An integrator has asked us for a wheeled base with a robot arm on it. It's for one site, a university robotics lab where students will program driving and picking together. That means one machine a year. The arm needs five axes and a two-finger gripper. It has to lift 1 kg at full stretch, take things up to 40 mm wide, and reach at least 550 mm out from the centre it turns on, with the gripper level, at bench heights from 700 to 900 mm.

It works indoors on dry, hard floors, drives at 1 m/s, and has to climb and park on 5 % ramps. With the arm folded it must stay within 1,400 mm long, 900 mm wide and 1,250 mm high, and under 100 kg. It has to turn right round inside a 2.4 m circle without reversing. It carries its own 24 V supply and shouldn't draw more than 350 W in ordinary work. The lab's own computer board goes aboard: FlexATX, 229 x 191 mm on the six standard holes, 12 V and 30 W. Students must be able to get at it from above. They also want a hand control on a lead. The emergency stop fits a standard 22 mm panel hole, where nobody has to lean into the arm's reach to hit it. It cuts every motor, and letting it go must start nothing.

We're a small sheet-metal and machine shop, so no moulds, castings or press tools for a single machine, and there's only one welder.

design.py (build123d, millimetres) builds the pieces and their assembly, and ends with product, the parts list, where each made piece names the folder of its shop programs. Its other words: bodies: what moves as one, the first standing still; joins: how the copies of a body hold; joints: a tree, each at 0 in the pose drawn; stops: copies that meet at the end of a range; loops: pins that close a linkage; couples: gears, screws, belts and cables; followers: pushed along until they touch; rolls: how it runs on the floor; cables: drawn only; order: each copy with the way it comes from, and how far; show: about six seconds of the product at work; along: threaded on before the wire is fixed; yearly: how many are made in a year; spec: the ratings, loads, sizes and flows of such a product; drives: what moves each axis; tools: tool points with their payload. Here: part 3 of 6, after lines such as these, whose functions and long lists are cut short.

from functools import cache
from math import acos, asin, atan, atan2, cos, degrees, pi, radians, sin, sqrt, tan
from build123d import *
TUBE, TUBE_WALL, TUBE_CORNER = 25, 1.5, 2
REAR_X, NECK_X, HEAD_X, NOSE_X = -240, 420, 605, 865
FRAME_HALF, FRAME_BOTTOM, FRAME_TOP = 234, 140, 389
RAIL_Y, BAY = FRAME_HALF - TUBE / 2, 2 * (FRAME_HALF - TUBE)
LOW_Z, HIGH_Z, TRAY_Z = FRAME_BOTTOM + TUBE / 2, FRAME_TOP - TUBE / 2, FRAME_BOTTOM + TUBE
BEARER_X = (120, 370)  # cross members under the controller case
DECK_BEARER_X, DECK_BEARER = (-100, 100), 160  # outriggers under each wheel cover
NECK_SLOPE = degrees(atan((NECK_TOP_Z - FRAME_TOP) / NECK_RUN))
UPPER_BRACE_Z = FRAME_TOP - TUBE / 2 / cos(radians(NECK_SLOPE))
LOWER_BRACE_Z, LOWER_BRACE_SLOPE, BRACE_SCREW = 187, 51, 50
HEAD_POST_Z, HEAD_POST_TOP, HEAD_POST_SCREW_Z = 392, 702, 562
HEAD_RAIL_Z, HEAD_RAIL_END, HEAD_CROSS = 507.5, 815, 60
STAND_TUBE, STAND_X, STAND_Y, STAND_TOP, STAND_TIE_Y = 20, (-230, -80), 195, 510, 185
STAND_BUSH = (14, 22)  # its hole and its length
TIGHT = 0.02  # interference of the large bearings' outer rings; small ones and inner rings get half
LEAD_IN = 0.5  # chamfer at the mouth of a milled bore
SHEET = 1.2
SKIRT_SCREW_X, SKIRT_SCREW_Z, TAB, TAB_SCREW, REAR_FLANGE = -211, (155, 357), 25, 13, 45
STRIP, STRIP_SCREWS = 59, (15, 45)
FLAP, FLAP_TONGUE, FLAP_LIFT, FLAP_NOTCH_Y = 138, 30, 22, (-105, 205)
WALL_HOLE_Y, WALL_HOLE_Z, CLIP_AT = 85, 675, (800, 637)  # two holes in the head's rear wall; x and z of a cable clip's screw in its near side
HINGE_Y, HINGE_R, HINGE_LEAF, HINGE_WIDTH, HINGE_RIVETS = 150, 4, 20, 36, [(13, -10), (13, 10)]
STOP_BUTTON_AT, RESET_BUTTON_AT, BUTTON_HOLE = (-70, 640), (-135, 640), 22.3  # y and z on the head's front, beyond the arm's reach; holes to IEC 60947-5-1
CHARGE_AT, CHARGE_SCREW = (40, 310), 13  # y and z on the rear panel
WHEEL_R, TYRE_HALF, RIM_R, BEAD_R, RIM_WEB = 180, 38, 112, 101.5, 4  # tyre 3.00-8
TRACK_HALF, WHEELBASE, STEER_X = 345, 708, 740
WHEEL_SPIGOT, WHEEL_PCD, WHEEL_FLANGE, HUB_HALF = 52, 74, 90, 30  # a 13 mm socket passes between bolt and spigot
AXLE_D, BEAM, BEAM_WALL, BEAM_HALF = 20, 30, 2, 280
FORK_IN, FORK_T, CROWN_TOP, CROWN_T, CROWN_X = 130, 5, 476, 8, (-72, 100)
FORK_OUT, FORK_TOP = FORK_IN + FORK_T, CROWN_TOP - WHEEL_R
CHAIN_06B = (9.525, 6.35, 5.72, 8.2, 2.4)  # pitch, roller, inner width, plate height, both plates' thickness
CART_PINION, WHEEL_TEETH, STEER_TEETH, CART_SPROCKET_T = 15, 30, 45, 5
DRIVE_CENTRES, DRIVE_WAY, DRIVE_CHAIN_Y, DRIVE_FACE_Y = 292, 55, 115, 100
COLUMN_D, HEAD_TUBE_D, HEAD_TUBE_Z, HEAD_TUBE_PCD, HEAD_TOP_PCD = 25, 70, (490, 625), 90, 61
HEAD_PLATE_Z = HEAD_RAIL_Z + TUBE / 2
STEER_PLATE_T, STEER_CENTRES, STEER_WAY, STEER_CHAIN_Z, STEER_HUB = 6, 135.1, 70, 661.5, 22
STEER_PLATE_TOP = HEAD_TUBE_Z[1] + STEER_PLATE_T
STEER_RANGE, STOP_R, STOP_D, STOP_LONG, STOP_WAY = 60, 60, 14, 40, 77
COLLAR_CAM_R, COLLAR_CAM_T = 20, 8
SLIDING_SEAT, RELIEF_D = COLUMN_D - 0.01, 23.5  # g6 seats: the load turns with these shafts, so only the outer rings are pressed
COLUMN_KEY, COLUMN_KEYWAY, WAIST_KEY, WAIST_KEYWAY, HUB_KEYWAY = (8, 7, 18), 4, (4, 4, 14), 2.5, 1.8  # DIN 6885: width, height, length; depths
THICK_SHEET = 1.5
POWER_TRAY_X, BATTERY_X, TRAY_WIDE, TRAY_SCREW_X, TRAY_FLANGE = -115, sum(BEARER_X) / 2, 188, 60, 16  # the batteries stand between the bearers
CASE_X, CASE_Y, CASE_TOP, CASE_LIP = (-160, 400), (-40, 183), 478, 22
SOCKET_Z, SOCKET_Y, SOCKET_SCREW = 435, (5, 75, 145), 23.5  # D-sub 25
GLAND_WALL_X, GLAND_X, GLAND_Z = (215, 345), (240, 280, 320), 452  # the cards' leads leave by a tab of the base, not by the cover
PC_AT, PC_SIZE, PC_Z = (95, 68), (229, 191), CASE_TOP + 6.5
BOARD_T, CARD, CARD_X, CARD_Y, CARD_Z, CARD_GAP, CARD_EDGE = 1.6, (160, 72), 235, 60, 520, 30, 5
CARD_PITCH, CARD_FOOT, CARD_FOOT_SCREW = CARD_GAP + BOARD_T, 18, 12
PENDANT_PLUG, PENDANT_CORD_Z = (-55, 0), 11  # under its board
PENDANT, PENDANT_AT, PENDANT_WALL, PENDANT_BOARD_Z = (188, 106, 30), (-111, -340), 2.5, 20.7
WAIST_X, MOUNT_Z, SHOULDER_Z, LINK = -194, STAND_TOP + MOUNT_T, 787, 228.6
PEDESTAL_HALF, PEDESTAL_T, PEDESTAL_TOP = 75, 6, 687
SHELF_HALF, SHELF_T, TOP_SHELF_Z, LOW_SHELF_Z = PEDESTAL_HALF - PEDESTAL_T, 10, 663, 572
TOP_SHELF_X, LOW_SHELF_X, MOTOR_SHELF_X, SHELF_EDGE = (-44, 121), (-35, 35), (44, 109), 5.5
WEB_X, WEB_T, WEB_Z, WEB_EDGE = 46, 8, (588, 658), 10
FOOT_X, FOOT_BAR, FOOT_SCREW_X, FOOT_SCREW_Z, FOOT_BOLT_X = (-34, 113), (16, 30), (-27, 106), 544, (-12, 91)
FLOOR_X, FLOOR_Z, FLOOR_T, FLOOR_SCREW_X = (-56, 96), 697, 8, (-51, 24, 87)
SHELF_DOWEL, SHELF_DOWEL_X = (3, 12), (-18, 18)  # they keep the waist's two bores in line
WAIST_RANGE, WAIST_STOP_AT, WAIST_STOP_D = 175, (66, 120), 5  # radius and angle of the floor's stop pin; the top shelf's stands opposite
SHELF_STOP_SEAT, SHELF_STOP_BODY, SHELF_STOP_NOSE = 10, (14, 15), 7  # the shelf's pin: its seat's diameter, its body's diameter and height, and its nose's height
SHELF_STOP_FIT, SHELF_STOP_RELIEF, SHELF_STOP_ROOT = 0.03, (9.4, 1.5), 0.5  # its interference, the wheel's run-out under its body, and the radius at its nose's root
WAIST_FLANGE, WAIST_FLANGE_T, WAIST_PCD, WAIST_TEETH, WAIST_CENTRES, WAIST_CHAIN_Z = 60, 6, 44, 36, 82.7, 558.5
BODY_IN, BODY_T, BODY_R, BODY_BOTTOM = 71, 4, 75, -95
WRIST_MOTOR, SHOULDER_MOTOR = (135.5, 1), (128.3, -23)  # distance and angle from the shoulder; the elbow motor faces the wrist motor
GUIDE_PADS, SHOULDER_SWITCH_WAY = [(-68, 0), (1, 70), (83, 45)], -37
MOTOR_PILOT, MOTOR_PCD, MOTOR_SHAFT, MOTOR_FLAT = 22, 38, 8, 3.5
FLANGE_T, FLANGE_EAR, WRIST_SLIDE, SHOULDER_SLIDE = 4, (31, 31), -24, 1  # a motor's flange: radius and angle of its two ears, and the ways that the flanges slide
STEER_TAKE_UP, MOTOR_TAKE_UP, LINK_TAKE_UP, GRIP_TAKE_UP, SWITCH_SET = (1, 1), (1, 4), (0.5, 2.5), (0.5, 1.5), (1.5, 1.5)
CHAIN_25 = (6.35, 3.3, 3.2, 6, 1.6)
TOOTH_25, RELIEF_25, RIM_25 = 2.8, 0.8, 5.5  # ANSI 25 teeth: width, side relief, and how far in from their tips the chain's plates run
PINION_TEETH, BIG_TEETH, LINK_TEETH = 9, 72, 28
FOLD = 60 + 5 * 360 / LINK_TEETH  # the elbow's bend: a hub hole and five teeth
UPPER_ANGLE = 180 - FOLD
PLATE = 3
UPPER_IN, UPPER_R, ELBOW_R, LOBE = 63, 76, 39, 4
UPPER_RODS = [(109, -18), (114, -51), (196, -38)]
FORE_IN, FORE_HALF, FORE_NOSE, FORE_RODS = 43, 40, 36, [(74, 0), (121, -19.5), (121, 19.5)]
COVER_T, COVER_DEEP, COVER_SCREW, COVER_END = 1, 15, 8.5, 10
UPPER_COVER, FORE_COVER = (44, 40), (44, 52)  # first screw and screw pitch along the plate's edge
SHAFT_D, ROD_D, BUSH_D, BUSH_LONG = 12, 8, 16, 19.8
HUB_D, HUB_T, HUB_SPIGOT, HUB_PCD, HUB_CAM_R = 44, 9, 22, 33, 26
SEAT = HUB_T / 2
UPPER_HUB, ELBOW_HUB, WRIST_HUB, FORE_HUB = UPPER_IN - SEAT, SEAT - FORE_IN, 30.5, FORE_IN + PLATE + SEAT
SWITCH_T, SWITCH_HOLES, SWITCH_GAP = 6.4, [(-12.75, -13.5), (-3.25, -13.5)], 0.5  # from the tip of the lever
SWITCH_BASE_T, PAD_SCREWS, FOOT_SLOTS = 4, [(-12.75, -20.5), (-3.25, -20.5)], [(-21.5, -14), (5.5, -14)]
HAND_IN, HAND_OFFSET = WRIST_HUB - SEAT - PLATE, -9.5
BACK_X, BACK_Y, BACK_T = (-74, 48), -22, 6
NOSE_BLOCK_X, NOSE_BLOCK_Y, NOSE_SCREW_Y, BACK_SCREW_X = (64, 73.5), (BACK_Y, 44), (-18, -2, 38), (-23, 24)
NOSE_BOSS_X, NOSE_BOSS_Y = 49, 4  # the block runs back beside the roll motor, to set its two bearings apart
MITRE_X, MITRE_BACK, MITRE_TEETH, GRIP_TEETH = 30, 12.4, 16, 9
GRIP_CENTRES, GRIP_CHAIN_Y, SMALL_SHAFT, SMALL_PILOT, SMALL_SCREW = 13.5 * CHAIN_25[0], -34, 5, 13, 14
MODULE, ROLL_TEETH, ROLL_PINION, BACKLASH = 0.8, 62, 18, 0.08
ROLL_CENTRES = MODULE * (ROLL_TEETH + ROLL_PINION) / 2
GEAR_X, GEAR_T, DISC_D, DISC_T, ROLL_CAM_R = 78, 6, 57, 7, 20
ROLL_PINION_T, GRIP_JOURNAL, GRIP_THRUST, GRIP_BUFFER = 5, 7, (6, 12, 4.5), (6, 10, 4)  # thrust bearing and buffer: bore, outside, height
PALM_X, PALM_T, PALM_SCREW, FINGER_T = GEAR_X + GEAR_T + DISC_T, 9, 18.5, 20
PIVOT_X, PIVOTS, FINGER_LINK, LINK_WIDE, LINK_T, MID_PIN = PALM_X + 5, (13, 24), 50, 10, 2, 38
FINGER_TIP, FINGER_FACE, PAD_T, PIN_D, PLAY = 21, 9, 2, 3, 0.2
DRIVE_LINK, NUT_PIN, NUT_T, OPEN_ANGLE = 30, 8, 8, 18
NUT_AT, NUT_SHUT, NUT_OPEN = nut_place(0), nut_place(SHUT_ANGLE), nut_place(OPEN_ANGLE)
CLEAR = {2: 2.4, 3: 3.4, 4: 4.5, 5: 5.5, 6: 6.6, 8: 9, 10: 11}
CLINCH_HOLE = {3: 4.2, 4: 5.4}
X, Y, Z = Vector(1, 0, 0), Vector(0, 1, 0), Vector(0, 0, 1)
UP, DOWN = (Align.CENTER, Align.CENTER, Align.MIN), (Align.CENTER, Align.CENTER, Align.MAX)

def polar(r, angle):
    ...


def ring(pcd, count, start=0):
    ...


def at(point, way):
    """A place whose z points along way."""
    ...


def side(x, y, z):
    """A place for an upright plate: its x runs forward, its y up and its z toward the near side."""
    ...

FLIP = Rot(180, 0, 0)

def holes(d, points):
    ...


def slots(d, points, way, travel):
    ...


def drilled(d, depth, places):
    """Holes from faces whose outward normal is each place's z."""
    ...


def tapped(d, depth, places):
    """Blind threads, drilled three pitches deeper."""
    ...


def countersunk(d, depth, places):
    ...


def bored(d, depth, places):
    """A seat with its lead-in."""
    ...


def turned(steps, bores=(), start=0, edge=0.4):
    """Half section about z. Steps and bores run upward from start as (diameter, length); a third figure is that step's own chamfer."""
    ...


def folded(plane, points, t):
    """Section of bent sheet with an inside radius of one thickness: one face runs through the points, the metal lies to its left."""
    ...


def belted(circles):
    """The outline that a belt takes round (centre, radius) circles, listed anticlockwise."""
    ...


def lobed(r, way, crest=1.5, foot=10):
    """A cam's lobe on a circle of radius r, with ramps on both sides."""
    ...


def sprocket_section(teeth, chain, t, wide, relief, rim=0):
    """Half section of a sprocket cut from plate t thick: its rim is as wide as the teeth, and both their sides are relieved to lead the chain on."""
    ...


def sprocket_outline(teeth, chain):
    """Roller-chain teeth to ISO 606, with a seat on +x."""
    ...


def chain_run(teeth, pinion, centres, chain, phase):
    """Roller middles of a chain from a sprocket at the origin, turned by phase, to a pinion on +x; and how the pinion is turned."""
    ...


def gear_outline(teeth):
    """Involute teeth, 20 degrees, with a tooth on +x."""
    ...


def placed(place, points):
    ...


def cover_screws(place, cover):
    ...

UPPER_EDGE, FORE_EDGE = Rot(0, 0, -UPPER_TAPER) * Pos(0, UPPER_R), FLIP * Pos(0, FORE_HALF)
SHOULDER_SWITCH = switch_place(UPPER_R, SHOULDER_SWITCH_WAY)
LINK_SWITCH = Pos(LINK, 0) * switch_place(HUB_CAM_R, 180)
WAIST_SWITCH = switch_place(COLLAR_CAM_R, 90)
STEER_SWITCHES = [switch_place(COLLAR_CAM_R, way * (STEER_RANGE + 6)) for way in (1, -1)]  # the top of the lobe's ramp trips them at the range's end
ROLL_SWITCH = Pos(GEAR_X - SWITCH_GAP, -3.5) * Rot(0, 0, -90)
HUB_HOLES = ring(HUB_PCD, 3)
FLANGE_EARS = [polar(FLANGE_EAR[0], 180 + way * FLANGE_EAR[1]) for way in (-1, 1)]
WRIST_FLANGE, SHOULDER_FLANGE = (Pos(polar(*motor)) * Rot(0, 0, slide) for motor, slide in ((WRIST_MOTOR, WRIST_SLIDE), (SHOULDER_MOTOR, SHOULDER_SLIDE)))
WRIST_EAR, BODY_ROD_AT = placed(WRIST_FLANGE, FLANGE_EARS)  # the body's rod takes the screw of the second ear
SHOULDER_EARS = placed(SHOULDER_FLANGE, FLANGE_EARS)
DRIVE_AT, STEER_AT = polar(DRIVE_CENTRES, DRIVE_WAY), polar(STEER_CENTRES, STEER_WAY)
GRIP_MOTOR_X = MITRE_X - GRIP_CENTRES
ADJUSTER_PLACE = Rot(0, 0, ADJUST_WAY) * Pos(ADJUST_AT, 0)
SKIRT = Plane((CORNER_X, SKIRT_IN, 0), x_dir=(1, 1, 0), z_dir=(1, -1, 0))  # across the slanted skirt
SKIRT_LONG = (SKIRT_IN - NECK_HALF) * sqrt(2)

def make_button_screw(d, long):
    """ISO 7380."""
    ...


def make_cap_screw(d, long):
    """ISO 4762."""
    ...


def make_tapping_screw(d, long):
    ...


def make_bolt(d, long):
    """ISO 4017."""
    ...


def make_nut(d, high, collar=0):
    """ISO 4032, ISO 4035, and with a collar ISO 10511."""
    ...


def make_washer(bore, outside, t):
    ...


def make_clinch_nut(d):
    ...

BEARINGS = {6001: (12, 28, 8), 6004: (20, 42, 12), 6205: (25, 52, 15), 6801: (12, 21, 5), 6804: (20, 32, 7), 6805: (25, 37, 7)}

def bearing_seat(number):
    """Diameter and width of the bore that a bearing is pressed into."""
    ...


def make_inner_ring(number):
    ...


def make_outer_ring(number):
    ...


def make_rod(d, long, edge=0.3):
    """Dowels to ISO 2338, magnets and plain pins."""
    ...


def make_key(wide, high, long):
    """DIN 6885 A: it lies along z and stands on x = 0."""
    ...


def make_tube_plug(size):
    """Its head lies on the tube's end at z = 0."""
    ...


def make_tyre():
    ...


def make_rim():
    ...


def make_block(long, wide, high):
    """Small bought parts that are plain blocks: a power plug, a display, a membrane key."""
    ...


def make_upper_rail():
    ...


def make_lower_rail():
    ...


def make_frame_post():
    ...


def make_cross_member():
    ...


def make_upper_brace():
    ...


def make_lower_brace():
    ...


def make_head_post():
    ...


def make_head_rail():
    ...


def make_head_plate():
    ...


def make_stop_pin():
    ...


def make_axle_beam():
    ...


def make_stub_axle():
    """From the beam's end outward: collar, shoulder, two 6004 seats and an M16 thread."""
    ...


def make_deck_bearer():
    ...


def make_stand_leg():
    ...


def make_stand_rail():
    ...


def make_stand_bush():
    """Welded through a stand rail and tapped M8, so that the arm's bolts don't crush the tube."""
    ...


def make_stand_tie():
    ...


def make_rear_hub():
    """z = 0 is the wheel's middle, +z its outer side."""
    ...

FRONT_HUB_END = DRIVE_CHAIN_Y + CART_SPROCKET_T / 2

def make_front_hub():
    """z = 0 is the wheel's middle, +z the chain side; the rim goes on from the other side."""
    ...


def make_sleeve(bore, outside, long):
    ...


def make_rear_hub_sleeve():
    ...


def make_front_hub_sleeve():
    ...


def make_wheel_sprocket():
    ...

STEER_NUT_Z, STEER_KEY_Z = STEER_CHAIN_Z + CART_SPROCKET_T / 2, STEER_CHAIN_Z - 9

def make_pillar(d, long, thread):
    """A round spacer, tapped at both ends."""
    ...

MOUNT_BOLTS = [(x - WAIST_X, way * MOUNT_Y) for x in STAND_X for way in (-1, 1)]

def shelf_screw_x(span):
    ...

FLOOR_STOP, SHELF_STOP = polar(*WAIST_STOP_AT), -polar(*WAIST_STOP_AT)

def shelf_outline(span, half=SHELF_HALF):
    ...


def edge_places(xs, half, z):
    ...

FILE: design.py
def make_shelf(span, number):
    """A shelf that carries one of the waist's bearings."""
    outside, wide = bearing_seat(number)
    with BuildPart() as shelf:
        extrude(shelf_outline(span), SHELF_T)
        bored(outside, wide, [Pos(0, 0, SHELF_T)])
        drilled(round(outside - 4), SHELF_T, [Pos(0, 0, SHELF_T)])
        tapped(4, 12, edge_places(shelf_screw_x(span), SHELF_HALF, SHELF_T / 2))
        drilled(SHELF_DOWEL[0] - TIGHT, SHELF_DOWEL[1] - PEDESTAL_T + 1, edge_places(SHELF_DOWEL_X, SHELF_HALF, SHELF_T / 2))
    return shelf.part


def make_top_shelf():
    with BuildPart() as shelf:
        add(make_shelf(TOP_SHELF_X, 6805))
        drilled(62, SHELF_T, [Pos(WAIST_CENTRES, 0, SHELF_T)])  # the waist motor's tail stands in it
        drilled(SHELF_STOP_SEAT, SHELF_T, [Pos(SHELF_STOP + Z * SHELF_T)])
        drilled(8, SHELF_T, [Pos(p + Z * SHELF_T) for p in placed(WAIST_SWITCH, FOOT_SLOTS)])  # a driver's way to the home switch
    return shelf.part


def make_shelf_stop_pin(stock=0):
    """z = 0 is the shelf's top. Press seat (with stock for grinding), relief, a stout body, and the nose that the floor's pin meets."""
    seat = (SHELF_STOP_SEAT + SHELF_STOP_FIT + stock, SHELF_T - SHELF_STOP_RELIEF[1])
    with BuildPart() as pin:
        revolve(turned([seat, SHELF_STOP_RELIEF, SHELF_STOP_BODY, (WAIST_STOP_D, SHELF_STOP_NOSE)], start=-SHELF_T), Axis.Z)
        fillet(pin.edges().filter_by_position(Axis.Z, SHELF_STOP_BODY[1], SHELF_STOP_BODY[1]).sort_by(SortBy.LENGTH)[0], SHELF_STOP_ROOT)
    return pin.part


def make_bearing_shelf():
    with BuildPart() as shelf:
        add(make_shelf(LOW_SHELF_X, 6804))
        drilled(3, SHELF_T, [Pos(p + Z * SHELF_T) for p in placed(WAIST_SWITCH, FOOT_SLOTS)])
    return shelf.part


def make_motor_shelf():
    with BuildPart() as shelf:
        with BuildSketch():
            add(shelf_outline(MOTOR_SHELF_X))
            holes(CLEAR[4], [Vector(WAIST_CENTRES, 0) + p for p in ring(MOTOR_PCD, 4, 45)])
        extrude(amount=SHELF_T)
        bored(MOTOR_PILOT, SHELF_T, [Pos(WAIST_CENTRES, 0, SHELF_T)])
        tapped(4, 12, edge_places(shelf_screw_x(MOTOR_SHELF_X), SHELF_HALF, SHELF_T / 2))
    return shelf.part


def make_pedestal_web():
    high = WEB_Z[1] - WEB_Z[0]
    with BuildPart() as web:
        with BuildSketch():
            add(shelf_outline((0, high)))
            holes(20, [(20, 45)])  # for the home switch's lead
        extrude(amount=WEB_T)
        tapped(4, 12, edge_places((WEB_EDGE, high - WEB_EDGE), SHELF_HALF, WEB_T / 2))
    return web.part


def make_foot_bar():
    with BuildPart() as bar:
        extrude(shelf_outline(FOOT_X, FOOT_BAR[0] / 2), FOOT_BAR[1])
        drilled(4, FOOT_BAR[0], [at((x, FOOT_BAR[0] / 2, FOOT_SCREW_Z - MOUNT_Z), Y) for x in FOOT_SCREW_X])
        tapped(6, 14, [Pos(x, 0) * FLIP for x in FOOT_BOLT_X])
    return bar.part


THRUST_Z, WAIST_HUB_Z = LOW_SHELF_Z + SHELF_T - BEARINGS[6804][2], WAIST_CHAIN_Z - PLATE / 2
WAIST_KEY_Z = WAIST_HUB_Z + 10


def make_waist_shaft():
    """z = 0 is the underside of the body's floor. From below: hub seat, 6804 seat, shoulder, the cam's seat, relief, 6805 seat, collar, flange, spigot."""
    end, upper, seat = WAIST_HUB_Z + 1, TOP_SHELF_Z + SHELF_T + 0.5, 10  # the 6805 finds its own height under the collar
    with BuildPart() as shaft:
        revolve(turned([(SHAFT_D - 0.02, THRUST_Z + 0.5 - end), (20, 6.5), (23.5, 1), (SLIDING_SEAT, seat, LEAD_IN), (RELIEF_D, upper - LOW_SHELF_Z - SHELF_T - 1 - 2 * seat), (COLUMN_D - 0.02, seat, LEAD_IN),
                        (28.5, FLOOR_Z - WAIST_FLANGE_T - upper), (WAIST_FLANGE, WAIST_FLANGE_T), (19.97, 4)], start=end - FLOOR_Z), Axis.Z)
        drilled(5, WAIST_FLANGE_T, [Pos(p) for p in ring(WAIST_PCD, 4, 45)])
        add(Pos(SHAFT_D / 2 - WAIST_KEYWAY, 0, WAIST_KEY_Z - FLOOR_Z) * make_key(*WAIST_KEY), mode=Mode.SUBTRACT)  # keyway to DIN 6885
        tapped(5, 10, [Pos(0, 0, end - FLOOR_Z) * FLIP])
    return shaft.part


def make_waist_hub():
    long = THRUST_Z - WAIST_HUB_Z
    with BuildPart() as hub:
        revolve(turned([(HUB_SPIGOT - 0.05, PLATE), (HUB_D, HUB_T), (23.5, long - PLATE - HUB_T)], [(SHAFT_D, long)]), Axis.Z)
        Box(SHAFT_D / 2 + HUB_KEYWAY, WAIST_KEY[0], long, align=(Align.MIN, Align.CENTER, Align.MIN), mode=Mode.SUBTRACT)
        drilled(4, HUB_T, [Pos(p + Z * (PLATE + HUB_T)) for p in HUB_HOLES])
    return hub.part


def make_end_washer():
    return make_sleeve(CLEAR[5], 20, 2.5)


def make_plate_sprocket(teeth, windows=0):
    with BuildPart() as sprocket:
        with BuildSketch():
            add(sprocket_outline(teeth, CHAIN_25))
            Circle(HUB_SPIGOT / 2, mode=Mode.SUBTRACT)
            holes(CLEAR[4], HUB_HOLES)
            if windows:
                holes(32, ring(90, windows, 30))
        extrude(amount=PLATE)
        revolve(sprocket_section(teeth, CHAIN_25, PLATE, TOOTH_25, RELIEF_25, RIM_25), Axis.Z, mode=Mode.INTERSECT)
    return sprocket.part


def make_waist_sprocket():
    return make_plate_sprocket(WAIST_TEETH)


def make_large_sprocket():
    return make_plate_sprocket(BIG_TEETH, 6)


def make_link_sprocket():
    return make_plate_sprocket(LINK_TEETH)


# ================================================================ arm: body and links (each plate's origin is its first axis)
FLOOR_SCREW_Y = FLOOR_Z + FLOOR_T / 2 - SHOULDER_Z


def make_body_floor():
    with BuildPart() as floor:
        with BuildSketch():
            add(shelf_outline(FLOOR_X, BODY_IN))
            holes(WAIST_STOP_D - TIGHT, [FLOOR_STOP])
        extrude(amount=FLOOR_T)
        bored(20, FLOOR_T, [FLIP])
        countersunk(5, FLOOR_T, [Pos(p + Z * FLOOR_T) for p in ring(WAIST_PCD, 4, 45)])
        tapped(4, 12, edge_places(FLOOR_SCREW_X, BODY_IN, FLOOR_T / 2))
    return floor.part


def make_body_plate(motors, ears, switch=()):
    corner = 4
    with BuildPart() as plate:
        with BuildSketch():
            add(belted([((0, 0), BODY_R), ((-49, BODY_BOTTOM + 7), 7), ((120, BODY_BOTTOM + corner), corner), (polar(*WRIST_MOTOR), 35)]))
            holes(6.1, [(0, 0)])
            holes(CLEAR[4], [BODY_ROD_AT, *GUIDE_PADS, *[(x, FLOOR_SCREW_Y) for x in FLOOR_SCREW_X]])
            holes(CLINCH_HOLE[4], ears)
            for motor, slide in motors:
                slots(MOTOR_PILOT, [polar(*motor)], slide, MOTOR_TAKE_UP)
            if switch:
                slots(CLEAR[3], switch, SHOULDER_SWITCH_WAY, SWITCH_SET)
        extrude(amount=BODY_T)
    return plate.part


def make_near_body_plate():
    return make_body_plate([(WRIST_MOTOR, WRIST_SLIDE), (SHOULDER_MOTOR, SHOULDER_SLIDE)], [WRIST_EAR, *SHOULDER_EARS], placed(SHOULDER_SWITCH, PAD_SCREWS))


def make_far_body_plate():
    return make_body_plate([(WRIST_MOTOR, WRIST_SLIDE)], [WRIST_EAR])


def make_motor_flange():
    """It carries a motor and slides along x under two screws that are reached from outside; z = 0 is the motor's face."""
    back, on = MOTOR_TAKE_UP
    with BuildPart() as flange:
        with BuildSketch():
            add(belted([((0, 0), 26), *[(ear - X * on, 6.5) for ear in FLANGE_EARS]]))
            Circle(MOTOR_PILOT / 2, mode=Mode.SUBTRACT)
            slots(CLEAR[4], FLANGE_EARS, 180, (back, on))
        extrude(amount=FLANGE_T)
        countersunk(4, FLANGE_T, [Pos(p + Z * FLANGE_T) for p in ring(MOTOR_PCD, 4, 45)])
    return flange.part


def link_slots():
    """The next shaft is drawn outward in its slot until the link's chains are tight; its home switch follows it."""
    slots(6.2, [(LINK, 0)], 0, LINK_TAKE_UP)
    slots(CLEAR[3], placed(LINK_SWITCH, PAD_SCREWS), 0, (SWITCH_SET[0], SWITCH_SET[1] + LINK_TAKE_UP[1]))


def make_guide_pad():
    """It steadies the upper arm between the body's plates."""
    with BuildPart() as pad:
        revolve(turned([(12, BODY_IN - UPPER_IN - PLATE - 0.3)], [(4, BODY_IN - UPPER_IN - PLATE - 0.3)]), Axis.Z)
    return pad.part


def make_upper_arm_plate():
    with BuildPart() as plate:
        with BuildSketch():
            add(belted([((0, 0), UPPER_R), ((LINK, 0), ELBOW_R)]))
            add(lobed(UPPER_R, SHOULDER_SWITCH_WAY - 90))  # home cam: it meets its switch when the arm is upright
            Circle(HUB_SPIGOT / 2, mode=Mode.SUBTRACT)
            holes(CLEAR[4], HUB_HOLES + UPPER_RODS)
            holes(CLEAR[3], cover_screws(UPPER_EDGE, UPPER_COVER))
            link_slots()
        extrude(amount=PLATE)
    return plate.part


def make_forearm_plate():
    corner = 32
    with BuildPart() as plate:
        with BuildSketch():
            add(belted([((0, 0), FORE_HALF), *[((LINK + FORE_NOSE - corner, way * (FORE_HALF - corner)), corner) for way in (-1, 1)]]))
            Circle(HUB_SPIGOT / 2, mode=Mode.SUBTRACT)
            holes(CLEAR[4], HUB_HOLES + FORE_RODS)
            holes(CLEAR[3], cover_screws(FORE_EDGE, FORE_COVER))
            link_slots()
        extrude(amount=PLATE)
    return plate.part


def make_link_cover(half, cover):
    """A channel between a link's plates; y = 0 is its outer face."""
    first, pitch = cover
    with BuildPart() as channel:
        extrude(folded(Plane.YZ.offset(first - COVER_END), [(-COVER_DEEP, -half), (0, -half), (0, half), (-COVER_DEEP, half)], COVER_T), pitch + 2 * COVER_END, dir=X)
        drilled(CLINCH_HOLE[3], COVER_T, [at(p + Z * way * half, Z * way) for p in cover_screws(Pos(), cover) for way in (-1, 1)])
    return channel.part


def make_upper_arm_cover():
    return make_link_cover(UPPER_IN, UPPER_COVER)


def make_forearm_cover():
    return make_link_cover(FORE_IN, FORE_COVER)


def make_cross_shaft(half):
    with BuildPart() as shaft:
        revolve(turned([(SHAFT_D - 0.06, 2 * half)], start=-half, edge=0.5), Axis.Z)  # a bush closes by 0.025 when it is pressed in
        tapped(6, 12, [Pos(0, 0, half), Pos(0, 0, -half) * FLIP])
    return shaft.part


def make_shoulder_shaft():
    return make_cross_shaft(BODY_IN)


def make_elbow_shaft():
    return make_cross_shaft(UPPER_IN)


def make_wrist_shaft():
    return make_cross_shaft(FORE_IN)


def make_body_rod():
    return make_pillar(ROD_D, 2 * BODY_IN, 4)


def make_upper_arm_rod():
    return make_pillar(ROD_D, 2 * UPPER_IN, 4)


def make_forearm_rod():
    return make_pillar(ROD_D, 2 * FORE_IN, 4)


def make_shoulder_bumper():
    return make_washer(ROD_D, 13, 10)


def make_joint_hub():
    """A plate, sprocket or cam sits on each side, on three of its six threads."""
    with BuildPart() as hub:
        revolve(turned([(HUB_SPIGOT - 0.05, PLATE), (HUB_D, HUB_T), (HUB_SPIGOT - 0.05, PLATE)], [(BUSH_D, HUB_T + 2 * PLATE)], -SEAT - PLATE), Axis.Z)
        drilled(4, HUB_T, [Pos(p + Z * SEAT) for p in ring(HUB_PCD, 6)])
    return hub.part


def make_joint_bush():
    flange = BUSH_LONG / 2 - SEAT - PLATE
    with BuildPart() as bush:
        revolve(turned([(BUSH_D + 0.04, BUSH_LONG - flange), (20, flange)], [(SHAFT_D, BUSH_LONG)], -BUSH_LONG / 2, 0.3), Axis.Z)
    return bush.part


HUB_HALF_SPAN = 10
SPACER_RING, SPACER_SHORT = BODY_IN - UPPER_HUB - HUB_HALF_SPAN, UPPER_HUB - WRIST_HUB - 2 * HUB_HALF_SPAN
SPACER_MIDDLE, SPACER_LONG = UPPER_IN + ELBOW_HUB - HUB_HALF_SPAN, WRIST_HUB - ELBOW_HUB - 2 * HUB_HALF_SPAN


def make_spacer_ring():
    return make_sleeve(SHAFT_D + 0.2, 18, SPACER_RING)


def make_short_spacer():
    return make_sleeve(SHAFT_D + 0.2, 18, SPACER_SHORT)


def make_middle_spacer():
    return make_sleeve(SHAFT_D + 0.2, 18, SPACER_MIDDLE)


def make_long_spacer():
    return make_sleeve(SHAFT_D + 0.2, 18, SPACER_LONG)


def make_hub_cam():
    with BuildPart() as cam:
        with BuildSketch():
            Circle(HUB_CAM_R)
            add(lobed(HUB_CAM_R, 0))
            Circle(HUB_SPIGOT / 2, mode=Mode.SUBTRACT)
            holes(CLEAR[4], HUB_HOLES)
        extrude(amount=PLATE)
    return cam.part


def make_switch_pad():
    """Under a switch inside a link. Its two screws come from outside, through slots in the link's plate."""
    with BuildPart() as pad:
        with BuildSketch():
            with Locations((-8, -17.5)):
                RectangleRounded(20, 15, 1.5)
            holes(2, SWITCH_HOLES)
            holes(3, PAD_SCREWS)
        extrude(amount=SWITCH_BASE_T)
    return pad.part


def make_switch_foot():
    """Under a switch that is reached from its own side."""
    with BuildPart() as foot:
        with BuildSketch():
            with Locations((-8, -14)):
                RectangleRounded(37, 13, 1.5)
            holes(2, SWITCH_HOLES)
            slots(CLEAR[3], FOOT_SLOTS, 90, SWITCH_SET)
        extrude(amount=SWITCH_BASE_T)
    return foot.part


# ================================================================ arm: hand and gripper
BACK_MIDDLE, NOSE_MIDDLE = BACK_Y - BACK_T / 2, sum(NOSE_BLOCK_X) / 2
HAND_SCREWS = [(x, BACK_MIDDLE) for x in BACK_SCREW_X] + [(NOSE_MIDDLE, y) for y in NOSE_SCREW_Y]


def make_hand_plate():
    edge, (heel, toe) = BACK_Y - BACK_T - 1.5, NOSE_BLOCK_X
    with BuildPart() as plate:
        with BuildSketch() as outline:
            Polygon((-28, edge), (toe, edge), (toe, NOSE_BLOCK_Y[1]), (heel, NOSE_BLOCK_Y[1]), (heel, 6), (34, 6), (16, 24), (-28, 24), align=None)
            fillet(outline.vertices(), 3)
            with Locations((47, -17)):  # the way to the mitre gears
                RectangleRounded(30, 15, 4, mode=Mode.SUBTRACT)
            Circle(HUB_SPIGOT / 2, mode=Mode.SUBTRACT)
            holes(CLEAR[4], HUB_HOLES)
            holes(CLEAR[3], HAND_SCREWS)
        extrude(amount=PLATE)
    return plate.part


def make_hand_back():
    """x runs along the hand; z = 0 is the face that the gripper's motor stands on."""
    with BuildPart() as back:
        with BuildSketch() as outline:
            add(shelf_outline(BACK_X, HAND_IN))
            chamfer(outline.vertices().group_by(Axis.X)[0], 8)
            slots(SMALL_PILOT, [(GRIP_MOTOR_X, 0)], 180, GRIP_TAKE_UP)
            slots(CLEAR[3], [(GRIP_MOTOR_X, way * SMALL_SCREW) for way in (-1, 1)], 180, GRIP_TAKE_UP)
        extrude(amount=BACK_T)
        bored(8, BACK_T, [Pos(MITRE_X, 0, BACK_T)])
        tapped(3, 6.5, edge_places(BACK_SCREW_X, HAND_IN, BACK_T / 2))
    return back.part


MITRE_APEX, GRIP_CHAIN_Z = BACK_Y - HAND_OFFSET, BACK_Y - GRIP_CHAIN_Y  # from the hand back's inner face


def make_mitre_bush():
    with BuildPart() as bush:
        revolve(turned([(8.03, BACK_T), (11, GRIP_CHAIN_Z - 1.5 - BACK_T)], [(SMALL_SHAFT + 0.02, GRIP_CHAIN_Z - 1.5)], edge=0.3), Axis.Z)
    return bush.part


def make_mitre_shaft():
    return make_rod(SMALL_SHAFT - 0.02, GRIP_CHAIN_Z + 4 - MITRE_APEX)


def make_nose_block():
    """Its origin is on the roll axis, on the face toward the fingers; the roll motor stands on +x, beside the boss. A bearing goes in from each end."""
    t, long = NOSE_BLOCK_X[1] - NOSE_BLOCK_X[0], NOSE_BLOCK_X[1] - NOSE_BOSS_X
    back, front = (y - HAND_OFFSET for y in NOSE_BLOCK_Y)
    with BuildPart() as block:
        extrude(shelf_outline((back, front), HAND_IN), t)
        extrude(shelf_outline((back, NOSE_BOSS_Y - HAND_OFFSET), HAND_IN), long)
        drilled(17, long, [FLIP])
        bored(*bearing_seat(6801), [FLIP, Pos(0, 0, long)])
        bored(SMALL_PILOT, t, [Pos(ROLL_CENTRES, 0, t)])
        drilled(CLEAR[3], t, [Pos(ROLL_CENTRES, way * SMALL_SCREW, t) for way in (-1, 1)])
        tapped(3, 6.5, edge_places([y - HAND_OFFSET for y in NOSE_SCREW_Y], HAND_IN, t / 2))
        tapped(3, 5, [at((back, -p.Y, NOSE_BLOCK_X[1] - p.X), -X) for p in placed(ROLL_SWITCH, FOOT_SLOTS)])
    return block.part


def make_spindle_spacer():
    """Between the inner rings, so that the collar is pushed home without loading the balls."""
    return make_sleeve(SHAFT_D + 0.1, 15, NOSE_BLOCK_X[1] - NOSE_BOSS_X - 2 * BEARINGS[6801][2])


SPINDLE_TOP = MITRE_X + MITRE_BACK + 0.5  # the mitre gear stands clear of it, so that the thrust bearing takes the grip


def make_roll_gear():
    """Gear and hollow spindle in one; z = 0 is the face that carries the disc."""
    face, shoulder = GEAR_X + GEAR_T, NOSE_BLOCK_X[1]
    with BuildPart() as gear:
        extrude(gear_outline(ROLL_TEETH), GEAR_T)
        revolve(turned([(14.6, face - shoulder), (SHAFT_D, shoulder - SPINDLE_TOP)], edge=0.3), Axis.Z)
        Hole(GRIP_JOURNAL / 2 + 0.02)
        drilled(3, GEAR_T, [Pos(way * PALM_SCREW, 0, GEAR_T) for way in (-1, 1)])
        drilled(PIN_D - TIGHT, GEAR_T, [Pos(0, ROLL_CAM_R, GEAR_T)])
    return gear.part


def make_roll_cam():
    """A cone on a pin, pressed into the roll gear's back."""
    with BuildPart() as cam:
        with BuildSketch(Plane.XZ):
            Polygon((0, -5.5), (PIN_D / 2 - 0.3, -5.5), (PIN_D / 2, -5.2), (PIN_D / 2, 0), (5, 0), (5, 0.5), (1.2, LOBE), (0, LOBE), align=None)
        revolve(axis=Axis.Z)
    return cam.part


def make_roll_pinion():
    """Teeth from z = 0, the hub above them."""
    teeth, hub = ROLL_PINION_T, 8
    with BuildPart() as pinion:
        extrude(gear_outline(ROLL_PINION), teeth)
        Cylinder(6, teeth + hub, align=UP)
        Hole(SMALL_SHAFT / 2)
        drilled(3, 6, [at((6, 0, teeth + 2.5), X)])
    return pinion.part


def make_spindle_collar():
    long = NOSE_BOSS_X - SPINDLE_TOP
    with BuildPart() as collar:
        revolve(turned([(14.6, 0.6), (20, long - 0.6)], [(SHAFT_D + 0.04, long)], edge=0.2), Axis.Z)
        drilled(3, 6, [at((10, 0, 3.3), X)])
    return collar.part


def make_roll_disc():
    with BuildPart() as disc:
        revolve(turned([(DISC_D, DISC_T, 0.8)], [(GRIP_THRUST[1] + 0.2, DISC_T)]), Axis.Z)
        drilled(CLEAR[3], DISC_T, [Pos(way * PALM_SCREW, 0, DISC_T) for way in (-1, 1)])
    return disc.part

def make_palm():
    """z = 0 lies on the roll disc; the finger pins run along y."""
    with BuildPart() as palm:
        with BuildSketch():
            Rectangle(DISC_D, FINGER_T)
            Circle(3.1, mode=Mode.SUBTRACT)
            holes(CLEAR[3], [(way * PALM_SCREW, 0) for way in (-1, 1)])
        extrude(amount=PALM_T)
        drilled(PIN_D, FINGER_T, [at((way * x, FINGER_T / 2, PIVOT_X - PALM_X), Y) for x in PIVOTS for way in (-1, 1)])
    return palm.part


STOP_NUT_X = PIVOT_X + NUT_OPEN + NUT_T / 2 + GRIP_BUFFER[2]  # the nut opens against rubber, so that it cannot jam
GRIP_SEAT, GRIP_RUN, GRIP_THREAD = MITRE_BACK - 5, GEAR_X + GEAR_T + 0.1 - MITRE_X - MITRE_BACK, STOP_NUT_X + 4 - PALM_X - PALM_T  # lengths along the screw


def make_grip_screw(stock=0):
    """z = 0 is its upper end. Seat for the mitre gear, journal (with stock for grinding), thrust collar, journal and M6 thread."""
    collar, thrust = MITRE_X + MITRE_BACK + GRIP_RUN, GRIP_THRUST[2]
    with BuildPart() as screw:
        revolve(turned([(SMALL_SHAFT - 0.02, GRIP_SEAT), (GRIP_JOURNAL - 0.02 + stock, GRIP_RUN), (10, PALM_X - thrust - collar),
                        (5.98, thrust + PALM_T - 2), (4.6, 2), (6, GRIP_THREAD, 0.7)], edge=0.3), Axis.Z)
    return screw.part


NUT_HALF = FINGER_T / 2 - LINK_T - PLAY


def make_grip_nut():
    with BuildPart() as nut:
        with BuildSketch():
            Rectangle(2 * NUT_PIN + 7, 2 * NUT_HALF)
            Circle(3, mode=Mode.SUBTRACT)
        extrude(amount=NUT_T / 2, both=True)
        drilled(PIN_D - TIGHT, 2 * NUT_HALF, [at((way * NUT_PIN, NUT_HALF, 0), Y) for way in (-1, 1)])
    return nut.part


def make_strip_link(wide, centres):
    with BuildPart() as link:
        with BuildSketch():
            with Locations((centres[-1] / 2, 0)):
                SlotCenterToCenter(centres[-1], wide)
            holes(PIN_D + 0.04, [(x, 0) for x in centres])
        extrude(amount=LINK_T)
    return link.part


def make_finger_link():
    return make_strip_link(LINK_WIDE, (0, MID_PIN, FINGER_LINK))


def make_drive_link():
    return make_strip_link(7, (0, DRIVE_LINK))


def make_link_roller():
    return make_sleeve(PIN_D + 0.1, 6, 2 * NUT_HALF)


PIN_GRIP = FINGER_T + 2 * (PLAY + LINK_T) + 0.2


def make_finger_pin():
    with BuildPart() as pin:
        revolve(turned([(5, 1), (PIN_D - 0.03, PIN_GRIP), (2.3, 0.65), (PIN_D - 0.03, 1.2)], start=-1, edge=0.15), Axis.Z)
    return pin.part


def make_finger():
    """x runs along the hand from its pins, y outward from the roll axis."""
    outer = PIVOTS[1] + LINK_WIDE / 2
    with BuildPart() as finger:
        with BuildSketch() as outline:
            Polygon((-4.5, FINGER_FACE), (FINGER_TIP, FINGER_FACE), (FINGER_TIP, outer), (-4.5, outer), align=None)
            fillet(outline.vertices().group_by(Axis.X)[-1].sort_by(Axis.Y)[-1], 9)
            holes(PIN_D, [(0, y) for y in PIVOTS])
        extrude(amount=FINGER_T / 2, both=True)
    return finger.part


def make_finger_pad():
    return make_block(FINGER_TIP - 3, FINGER_T - 1, PAD_T)


# ================================================================ where things stand
WAYS = (-1, 1)  # near side, far side
UPRIGHT, ACROSS = Rot(0, -90, 0), Rot(0, 0, 90)  # for tube that is drawn along x
STEER, WAIST, DECK = Pos(STEER_X, 0, 0), Pos(WAIST_X, 0, 0), Pos(0, 0, FRAME_TOP)
REAR_WHEELS, FRONT_WHEEL = [side(0, -TRACK_HALF, WHEEL_R), side(0, TRACK_HALF, WHEEL_R) * FLIP], side(WHEELBASE, 0, WHEEL_R)
NECK = Pos(NECK_X, 0, FRAME_TOP) * Rot(0, -NECK_SLOPE, 0)
HINGE = NECK * Pos(STRIP + 1, 0, SHEET + HINGE_R)
HINGES = [HINGE * Pos(0, way * HINGE_Y, 0) * Rot(90, 0, 0) for way in WAYS]
BODY = side(WAIST_X, 0, SHOULDER_Z)
UPPER = BODY * Rot(0, 0, UPPER_ANGLE)
FORE = UPPER * Pos(LINK, 0) * Rot(0, 0, FOLD)
HAND = FORE * Pos(LINK, 0) * Rot(0, 0, 90)
BACK = HAND * Pos(0, BACK_Y) * Rot(90, 0, 0)
NOSE = HAND * Pos(0, HAND_OFFSET) * Rot(0, 90, 0) * Rot(0, 0, 90)
JAWS = [HAND * Pos(PIVOT_X, HAND_OFFSET), HAND * Pos(PIVOT_X, HAND_OFFSET) * FLIP]
TRACTION_MOTOR = FRONT_WHEEL * Pos(DRIVE_AT + Z * DRIVE_FACE_Y)
STEER_MOTOR = STEER * Pos(STEER_AT + Z * HEAD_TUBE_Z[1])
ROLL_MOTOR, GRIP_MOTOR = NOSE * Pos(ROLL_CENTRES, 0, NOSE_BLOCK_X[0]), BACK * Pos(GRIP_MOTOR_X, 0) * Rot(0, 0, 180)
PENDANT_PLACE, PC = Pos(*PENDANT_AT, FRAME_TOP + SHEET), Pos(*PC_AT, PC_Z)
GLAND = PENDANT_PLACE * at((-PENDANT[0] / 2, 0, PENDANT_CORD_Z), -X)
CARDS = [Plane((CARD_X + k * CARD_PITCH, CARD_Y, CARD_Z), x_dir=-Y, z_dir=-X).location for k in range(5)]
SOCKETS = [Plane((CASE_X[0] + THICK_SHEET, y, SOCKET_Z), x_dir=Y, z_dir=-X).location for y in SOCKET_Y]
REAR_WALL = Plane((REAR_X - SHEET, 0, 0), x_dir=-Y, z_dir=-X).location
CHARGE = REAR_WALL * Pos(-CHARGE_AT[0], CHARGE_AT[1])
STOP_BUTTON, RESET_BUTTON = (at((NOSE_X, *p), X) for p in (STOP_BUTTON_AT, RESET_BUTTON_AT))
CLIP = Plane((CLIP_AT[0], -FRAME_HALF, CLIP_AT[1]), x_dir=-Z, z_dir=X).location
GLANDS = [at((x, CASE_Y[1] + 2, GLAND_Z), Y) for x in GLAND_X]
# The four large gearmotors: waist, shoulder, elbow, wrist. Each has a place, its chain, and how far that lies from its face.
CHAIN_OFF = SEAT + PLATE / 2
WAIST_CHAIN = (WAIST_TEETH, PINION_TEETH, WAIST_CENTRES, CHAIN_25, 0)
SHOULDER_CHAIN, RELAY_CHAIN = ((BIG_TEETH, PINION_TEETH, m[0], CHAIN_25, UPPER_ANGLE - m[1]) for m in (SHOULDER_MOTOR, WRIST_MOTOR))
LINK_CHAIN, GRIP_CHAIN = (LINK_TEETH, LINK_TEETH, LINK, CHAIN_25, 0), (GRIP_TEETH, GRIP_TEETH, GRIP_CENTRES, CHAIN_25, 180)
DRIVE_CHAIN, STEER_CHAIN = (WHEEL_TEETH, CART_PINION, DRIVE_CENTRES, CHAIN_06B, -DRIVE_WAY), (STEER_TEETH, CART_PINION, STEER_CENTRES, CHAIN_06B, -STEER_WAY)
BODY_OUT = BODY_IN + BODY_T
MOTOR_FACE = BODY_OUT + FLANGE_T
motor_on_body = lambda flange, way: BODY * flange * Pos(0, 0, way * MOTOR_FACE) * (FLIP if way > 0 else Pos())
ARM_MOTORS = [WAIST * Pos(WAIST_CENTRES, 0, LOW_SHELF_Z + SHELF_T) * FLIP, motor_on_body(SHOULDER_FLANGE, 1), motor_on_body(WRIST_FLANGE, -1), motor_on_body(WRIST_FLANGE, 1)]
ARM_SHAFTS = [motor * Rot(0, 0, way * (chain_run(*chain)[1] + skew)) for motor, (way, chain, skew) in zip(ARM_MOTORS, (
    (-1, WAIST_CHAIN, 0), (-1, SHOULDER_CHAIN, SHOULDER_MOTOR[1] - SHOULDER_SLIDE), (1, RELAY_CHAIN, WRIST_MOTOR[1] - WRIST_SLIDE), (-1, RELAY_CHAIN, WRIST_MOTOR[1] - WRIST_SLIDE)))]
ARM_PINIONS = [shaft * Pos(0, 0, z) for shaft, z in zip(ARM_SHAFTS, (LOW_SHELF_Z + SHELF_T - WAIST_CHAIN_Z, MOTOR_FACE - UPPER_HUB + CHAIN_OFF, MOTOR_FACE + ELBOW_HUB - CHAIN_OFF, MOTOR_FACE - WRIST_HUB - CHAIN_OFF))]
TRACTION_SHAFT, STEER_SHAFT = TRACTION_MOTOR * Rot(0, 0, DRIVE_WAY + chain_run(*DRIVE_CHAIN)[1]), STEER_MOTOR * Rot(0, 0, STEER_WAY + chain_run(*STEER_CHAIN)[1])
GRIP_SPROCKETS = [GRIP_MOTOR * Pos(0, 0, GRIP_CHAIN_Z), BACK * Pos(MITRE_X, 0, GRIP_CHAIN_Z) * Rot(0, 0, chain_run(*GRIP_CHAIN)[1])]
MITRES = [BACK * Pos(MITRE_X, 0, MITRE_APEX), NOSE * Pos(0, 0, MITRE_X) * Rot(0, 0, 90 + 180 / MITRE_TEETH)]
ROLL_SHAFT, ROLL_GEAR = ROLL_MOTOR * Rot(0, 0, 180 / ROLL_PINION), NOSE * Pos(0, 0, GEAR_X + GEAR_T) * FLIP
GRIP_ENCODER = GRIP_MOTOR * Rot(0, 0, 90)  # its socket looks to the far side, clear of the forearm's rods
COLLAR = NOSE * Pos(0, 0, NOSE_BOSS_X) * FLIP * Rot(0, 0, 90)
FLAP_PLACE = HINGE * Rot(0, -FLAP_LIFT, 0) * Pos(0, 0, -SHEET - HINGE_R)
# Microswitches: two on the steering, then waist, shoulder, elbow, wrist and roll
SWITCHES = [*[STEER * Pos(0, 0, STEER_PLATE_TOP + SWITCH_BASE_T) * place for place in STEER_SWITCHES], WAIST * Pos(0, 0, LOW_SHELF_Z + SHELF_T + SWITCH_BASE_T) * WAIST_SWITCH,
            BODY * Pos(0, 0, BODY_IN - SWITCH_BASE_T - SWITCH_T) * SHOULDER_SWITCH, UPPER * Pos(0, 0, UPPER_IN - SWITCH_BASE_T - SWITCH_T) * LINK_SWITCH,
            FORE * Pos(0, 0, SWITCH_BASE_T - FORE_IN) * LINK_SWITCH, BACK * Pos(0, 0, SWITCH_BASE_T) * ROLL_SWITCH]
LOOM_ARCH = [Vector(-22, 0, 1064), Vector(-120, 10, 1092), Vector(-312, 42, 1129)]  # corners of the loom's arch over the forearm
LOOM_TIE = Plane(LOOM_ARCH[0] + (LOOM_ARCH[1] - LOOM_ARCH[0]) * 0.55, x_dir=(LOOM_ARCH[1] - LOOM_ARCH[0]).cross(-Y), z_dir=LOOM_ARCH[1] - LOOM_ARCH[0]).location
# The nine hubs: upper arm near and far, wrist relay, elbow relay, forearm near and far, wrist idler, hand near and far
HUBS = [frame * Pos(0, 0, z) for frame, z in ((UPPER, UPPER_HUB), (UPPER, -UPPER_HUB), (UPPER, WRIST_HUB), (UPPER, ELBOW_HUB), (FORE, FORE_HUB), (FORE, ELBOW_HUB), (FORE, WRIST_HUB), (HAND, WRIST_HUB), (HAND, -WRIST_HUB))]
# What sits on them: (hub, near or far seat, turn)
PLATE_SEATS = [(0, 1, 0), (1, -1, 0), (4, -1, 0), (5, -1, 0), (7, -1, 0), (8, 1, 0)]
LARGE_SEATS = [(0, -1, 180), (3, -1, 180), (2, 1, 180)]
LINK_SEATS = [(3, 1, 0), (5, 1, -60), (2, -1, 0), (6, -1, -60), (6, 1, 0), (7, 1, 180)]
CAM_SEATS = [(4, 1, 180), (8, -1, 180)]


def seated(hub, way, turn):
    return HUBS[hub] * Rot(0, 0, turn) * Pos(0, 0, way * CHAIN_OFF - PLATE / 2)


def seat_screws(seats):
    return [HUBS[hub] * Rot(0, 0, turn) * facing(p, way * (SEAT + PLATE)) for hub, way, turn in seats for p in HUB_HOLES]


def facing(point, z):
    """On the face at z, looking away from z = 0."""
    return Pos(point[0], point[1], z) * (FLIP if z < 0 else Pos()) if isinstance(point, tuple) else facing((point.X, point.Y), z)


def both_sides(frame, points, half):
    """Near side first."""
    return [frame * facing(p, way * half) for way in (1, -1) for p in points]


def radial(r, z):
    return at((r, 0, z), X if r > 0 else -X)


if __name__ == "__main__":
    small_tapper, tapper = make_tapping_screw(2.9, 9.5), make_tapping_screw(4.2, 13)
    button, cap, clinch, small_nut = make_button_screw, make_cap_screw, make_clinch_nut(4), make_nut(3, 2.4)
    wheel_bearings = [wheel * Pos(0, 0, z) for wheel in REAR_WHEELS for z in (-HUB_HALF, HUB_HALF - 12)] + [FRONT_WHEEL * Pos(0, 0, z) for z in (-HUB_HALF, FRONT_HUB_END - 12)]
    steer_bearings = [STEER * Pos(0, 0, z) for z in (HEAD_TUBE_Z[0], HEAD_TUBE_Z[1] - 15)]
    roll_bearings = [NOSE * Pos(0, 0, x) for x in (NOSE_BOSS_X, NOSE_BLOCK_X[1] - BEARINGS[6801][2])]
    waist_bearing, thrust_bearing = WAIST * Pos(0, 0, TOP_SHELF_Z + SHELF_T - 7), WAIST * Pos(0, 0, THRUST_Z)
    outboard = FRONT_WHEEL * Pos(DRIVE_AT + Z * FORK_OUT)
    cart_pinions = [TRACTION_SHAFT * Pos(0, 0, DRIVE_CHAIN_Y - DRIVE_FACE_Y), STEER_SHAFT * Pos(0, 0, STEER_CHAIN_Z - HEAD_TUBE_Z[1])]
    adjusters = [FRONT_WHEEL * ADJUSTER_PLACE * facing((0, 0), way * FORK_OUT) for way in (1, -1)]
    collar_cams = [STEER * Pos(0, 0, STEER_NUT_Z - STEER_HUB - COLLAR_CAM_T), WAIST * Pos(0, 0, LOW_SHELF_Z + SHELF_T + 1)]
    bearers = [(NECK_X - TUBE / 2, LOW_Z), *[(x, HIGH_Z) for x in (STAND_X[1], *BEARER_X)], *[(STEER_X + way * HEAD_CROSS, HEAD_RAIL_Z) for way in WAYS]]
    deck_bearers = [Pos(x, way * FRAME_HALF, FRAME_TOP - STAND_TUBE / 2) * Rot(0, 0, 90 * way) * FLIP for way in WAYS for x in DECK_BEARER_X]
    trays = [Pos(x, 0, TRAY_Z) for x in (POWER_TRAY_X, BATTERY_X)]
    tab_screws = [(Vector(p.X, way * p.Y, p.Z), Vector(1, way, 0).normalized()) for way in WAYS for p in (SKIRT.from_local_coords((0, z, SKIRT_LONG - TAB_SCREW)) for z in SKIRT_SCREW_Z)]
    switch_screws = [place * Pos(*p) * face for place, face in zip(SWITCHES, [Pos(0, 0, SWITCH_T)] * 3 + [FLIP] * 2 + [Pos(0, 0, SWITCH_T)] * 2) for p in SWITCH_HOLES]
    switch_feet = [SWITCHES[k] for k in (0, 1, 2, 6)]
    ear_screws = [(SHOULDER_EARS[0], 1), (SHOULDER_EARS[1], 1), (WRIST_EAR, -1), (WRIST_EAR, 1)]
    roll_pinion = ROLL_SHAFT * Pos(0, 0, GEAR_X + GEAR_T - 0.5 - NOSE_BLOCK_X[0]) * FLIP
    finger_pins = [JAWS[0] * Pos(x, way * y, PIN_GRIP / 2) * FLIP for way in (1, -1) for x, y in ((0, PIVOTS[0]), (0, PIVOTS[1]), (MID_PIN, PIVOTS[1]), (FINGER_LINK, PIVOTS[0]), (FINGER_LINK, PIVOTS[1]))]
    drive_angle = degrees(atan2(PIVOTS[1] - NUT_PIN, MID_PIN - NUT_AT))
    cover_nuts = [(UPPER, cover_screws(UPPER_EDGE, UPPER_COVER), UPPER_IN), (FORE, cover_screws(FORE_EDGE, FORE_COVER), FORE_IN)]

    def many(piece, places):
        return [place * piece for place in places]

    assembly = Compound(children=[
        # Welded frame
        *many(make_lower_rail(), [Pos(REAR_X, way * RAIL_Y, LOW_Z) for way in WAYS]),  # Lower rail
        *many(make_upper_rail(), [Pos(REAR_X, way * RAIL_Y, HIGH_Z) for way in WAYS]),  # Upper rail
        *many(make_frame_post(), [Pos(x, way * RAIL_Y, TRAY_Z) * UPRIGHT for way in WAYS for x in (REAR_X + TUBE / 2, NECK_X - TUBE / 2)]),  # Frame post
        *many(make_cross_member(), [Pos(REAR_X + TUBE / 2, 0, z) * UPRIGHT * ACROSS for z in (LOW_Z, HIGH_Z)] + [Pos(x, 0, z) * ACROSS for x, z in bearers]),  # Cross member
        *many(make_upper_brace(), [side(NECK_X, way * RAIL_Y, UPPER_BRACE_Z) * Rot(0, 0, NECK_SLOPE) for way in WAYS]),  # Upper brace
        *many(make_lower_brace(), [side(NECK_X, way * RAIL_Y, LOWER_BRACE_Z) * Rot(0, 0, LOWER_BRACE_SLOPE) for way in WAYS]),  # Lower brace
        *many(make_head_post(), [Pos(HEAD_X + TUBE / 2, way * RAIL_Y, HEAD_POST_Z) * UPRIGHT for way in WAYS]),  # Head post
        *many(make_head_rail(), [Pos(HEAD_X + TUBE, way * RAIL_Y, HEAD_RAIL_Z) for way in WAYS]),  # Head rail
        STEER * Pos(0, 0, HEAD_PLATE_Z) * make_head_plate(),  # Head plate-1
        *many(make_stop_pin(), [*[STEER * Pos(polar(STOP_R, 180 + way * STOP_WAY) + Z * (HEAD_PLATE_Z - STOP_LONG)) for way in WAYS], STEER * Pos(-STOP_R, 0, CROWN_TOP + 15 - STOP_LONG)]),  # Stop pin
        Pos(0, -BEAM_HALF, WHEEL_R) * ACROSS * make_axle_beam(),  # Axle beam-1
        *many(make_stub_axle(), [at((0, way * BEAM_HALF, WHEEL_R), Y * way) for way in WAYS]),  # Stub axle
        *many(make_deck_bearer(), deck_bearers),  # Deck bearer
        *many(make_stand_leg(), [Pos(x, way * STAND_Y, FRAME_TOP) * UPRIGHT for x in STAND_X for way in WAYS]),  # Stand leg
        *many(make_stand_rail(), [Pos(x, 0, STAND_TOP - STAND_TUBE / 2) * ACROSS for x in STAND_X]),  # Stand rail
        *many(make_stand_bush(), [WAIST * Pos(*p, STAND_TOP - STAND_BUSH[1]) for p in MOUNT_BOLTS]),  # Stand bush
        *many(make_stand_tie(), [Pos(STAND_X[0] + STAND_TUBE / 2, way * STAND_TIE_Y, STAND_TOP - STAND_TUBE / 2) * FLIP for way in WAYS]),  # Stand tie
        *many(make_tube_plug(TUBE), [at((x, way * RAIL_Y, z), out) for x, z, out in ((NECK_X, LOW_Z, X), (HEAD_RAIL_END, HEAD_RAIL_Z, X), (HEAD_X + TUBE / 2, HEAD_POST_Z, -Z)) for way in WAYS]),  # Frame plug
        *many(make_tube_plug(STAND_TUBE), [at((x, way * (STAND_Y + STAND_TUBE / 2), STAND_TOP - STAND_TUBE / 2), Y * way) for way in WAYS for x in STAND_X] + [bearer * at((DECK_BEARER, 0, 0), X) for bearer in deck_bearers]),  # Stand plug
        # Wheels
        *many(make_tyre(), [*REAR_WHEELS, FRONT_WHEEL]),  # Tyre
        *many(make_rim(), [*REAR_WHEELS, FRONT_WHEEL]),  # Rim
        *many(make_bolt(8, 16), [wheel * facing(p, way * RIM_WEB / 2) for wheel, way in zip((*REAR_WHEELS, FRONT_WHEEL), (1, 1, -1)) for p in ring(WHEEL_PCD, 4)]),  # Wheel bolt
        *many(make_rear_hub(), REAR_WHEELS),  # Rear hub
        *many(make_rear_hub_sleeve(), [wheel * Pos(0, 0, 12 - HUB_HALF) for wheel in REAR_WHEELS]),  # Rear hub sleeve
        *many(make_inner_ring(6004), wheel_bearings),  # Wheel bearing inner
        *many(make_outer_ring(6004), wheel_bearings),  # Wheel bearing outer
        *many(make_nut(16, 14.8, 4.8), [wheel * Pos(0, 0, HUB_HALF) for wheel in REAR_WHEELS]),  # Axle nut
        FRONT_WHEEL * make_front_hub(),  # Front hub-1
        FRONT_WHEEL * Pos(0, 0, 12 - HUB_HALF) * make_front_hub_sleeve(),  # Front hub sleeve-1
        FRONT_WHEEL * Pos(0, 0, FRONT_HUB_END - CART_SPROCKET_T) * make_wheel_sprocket(),  # Wheel sprocket-1
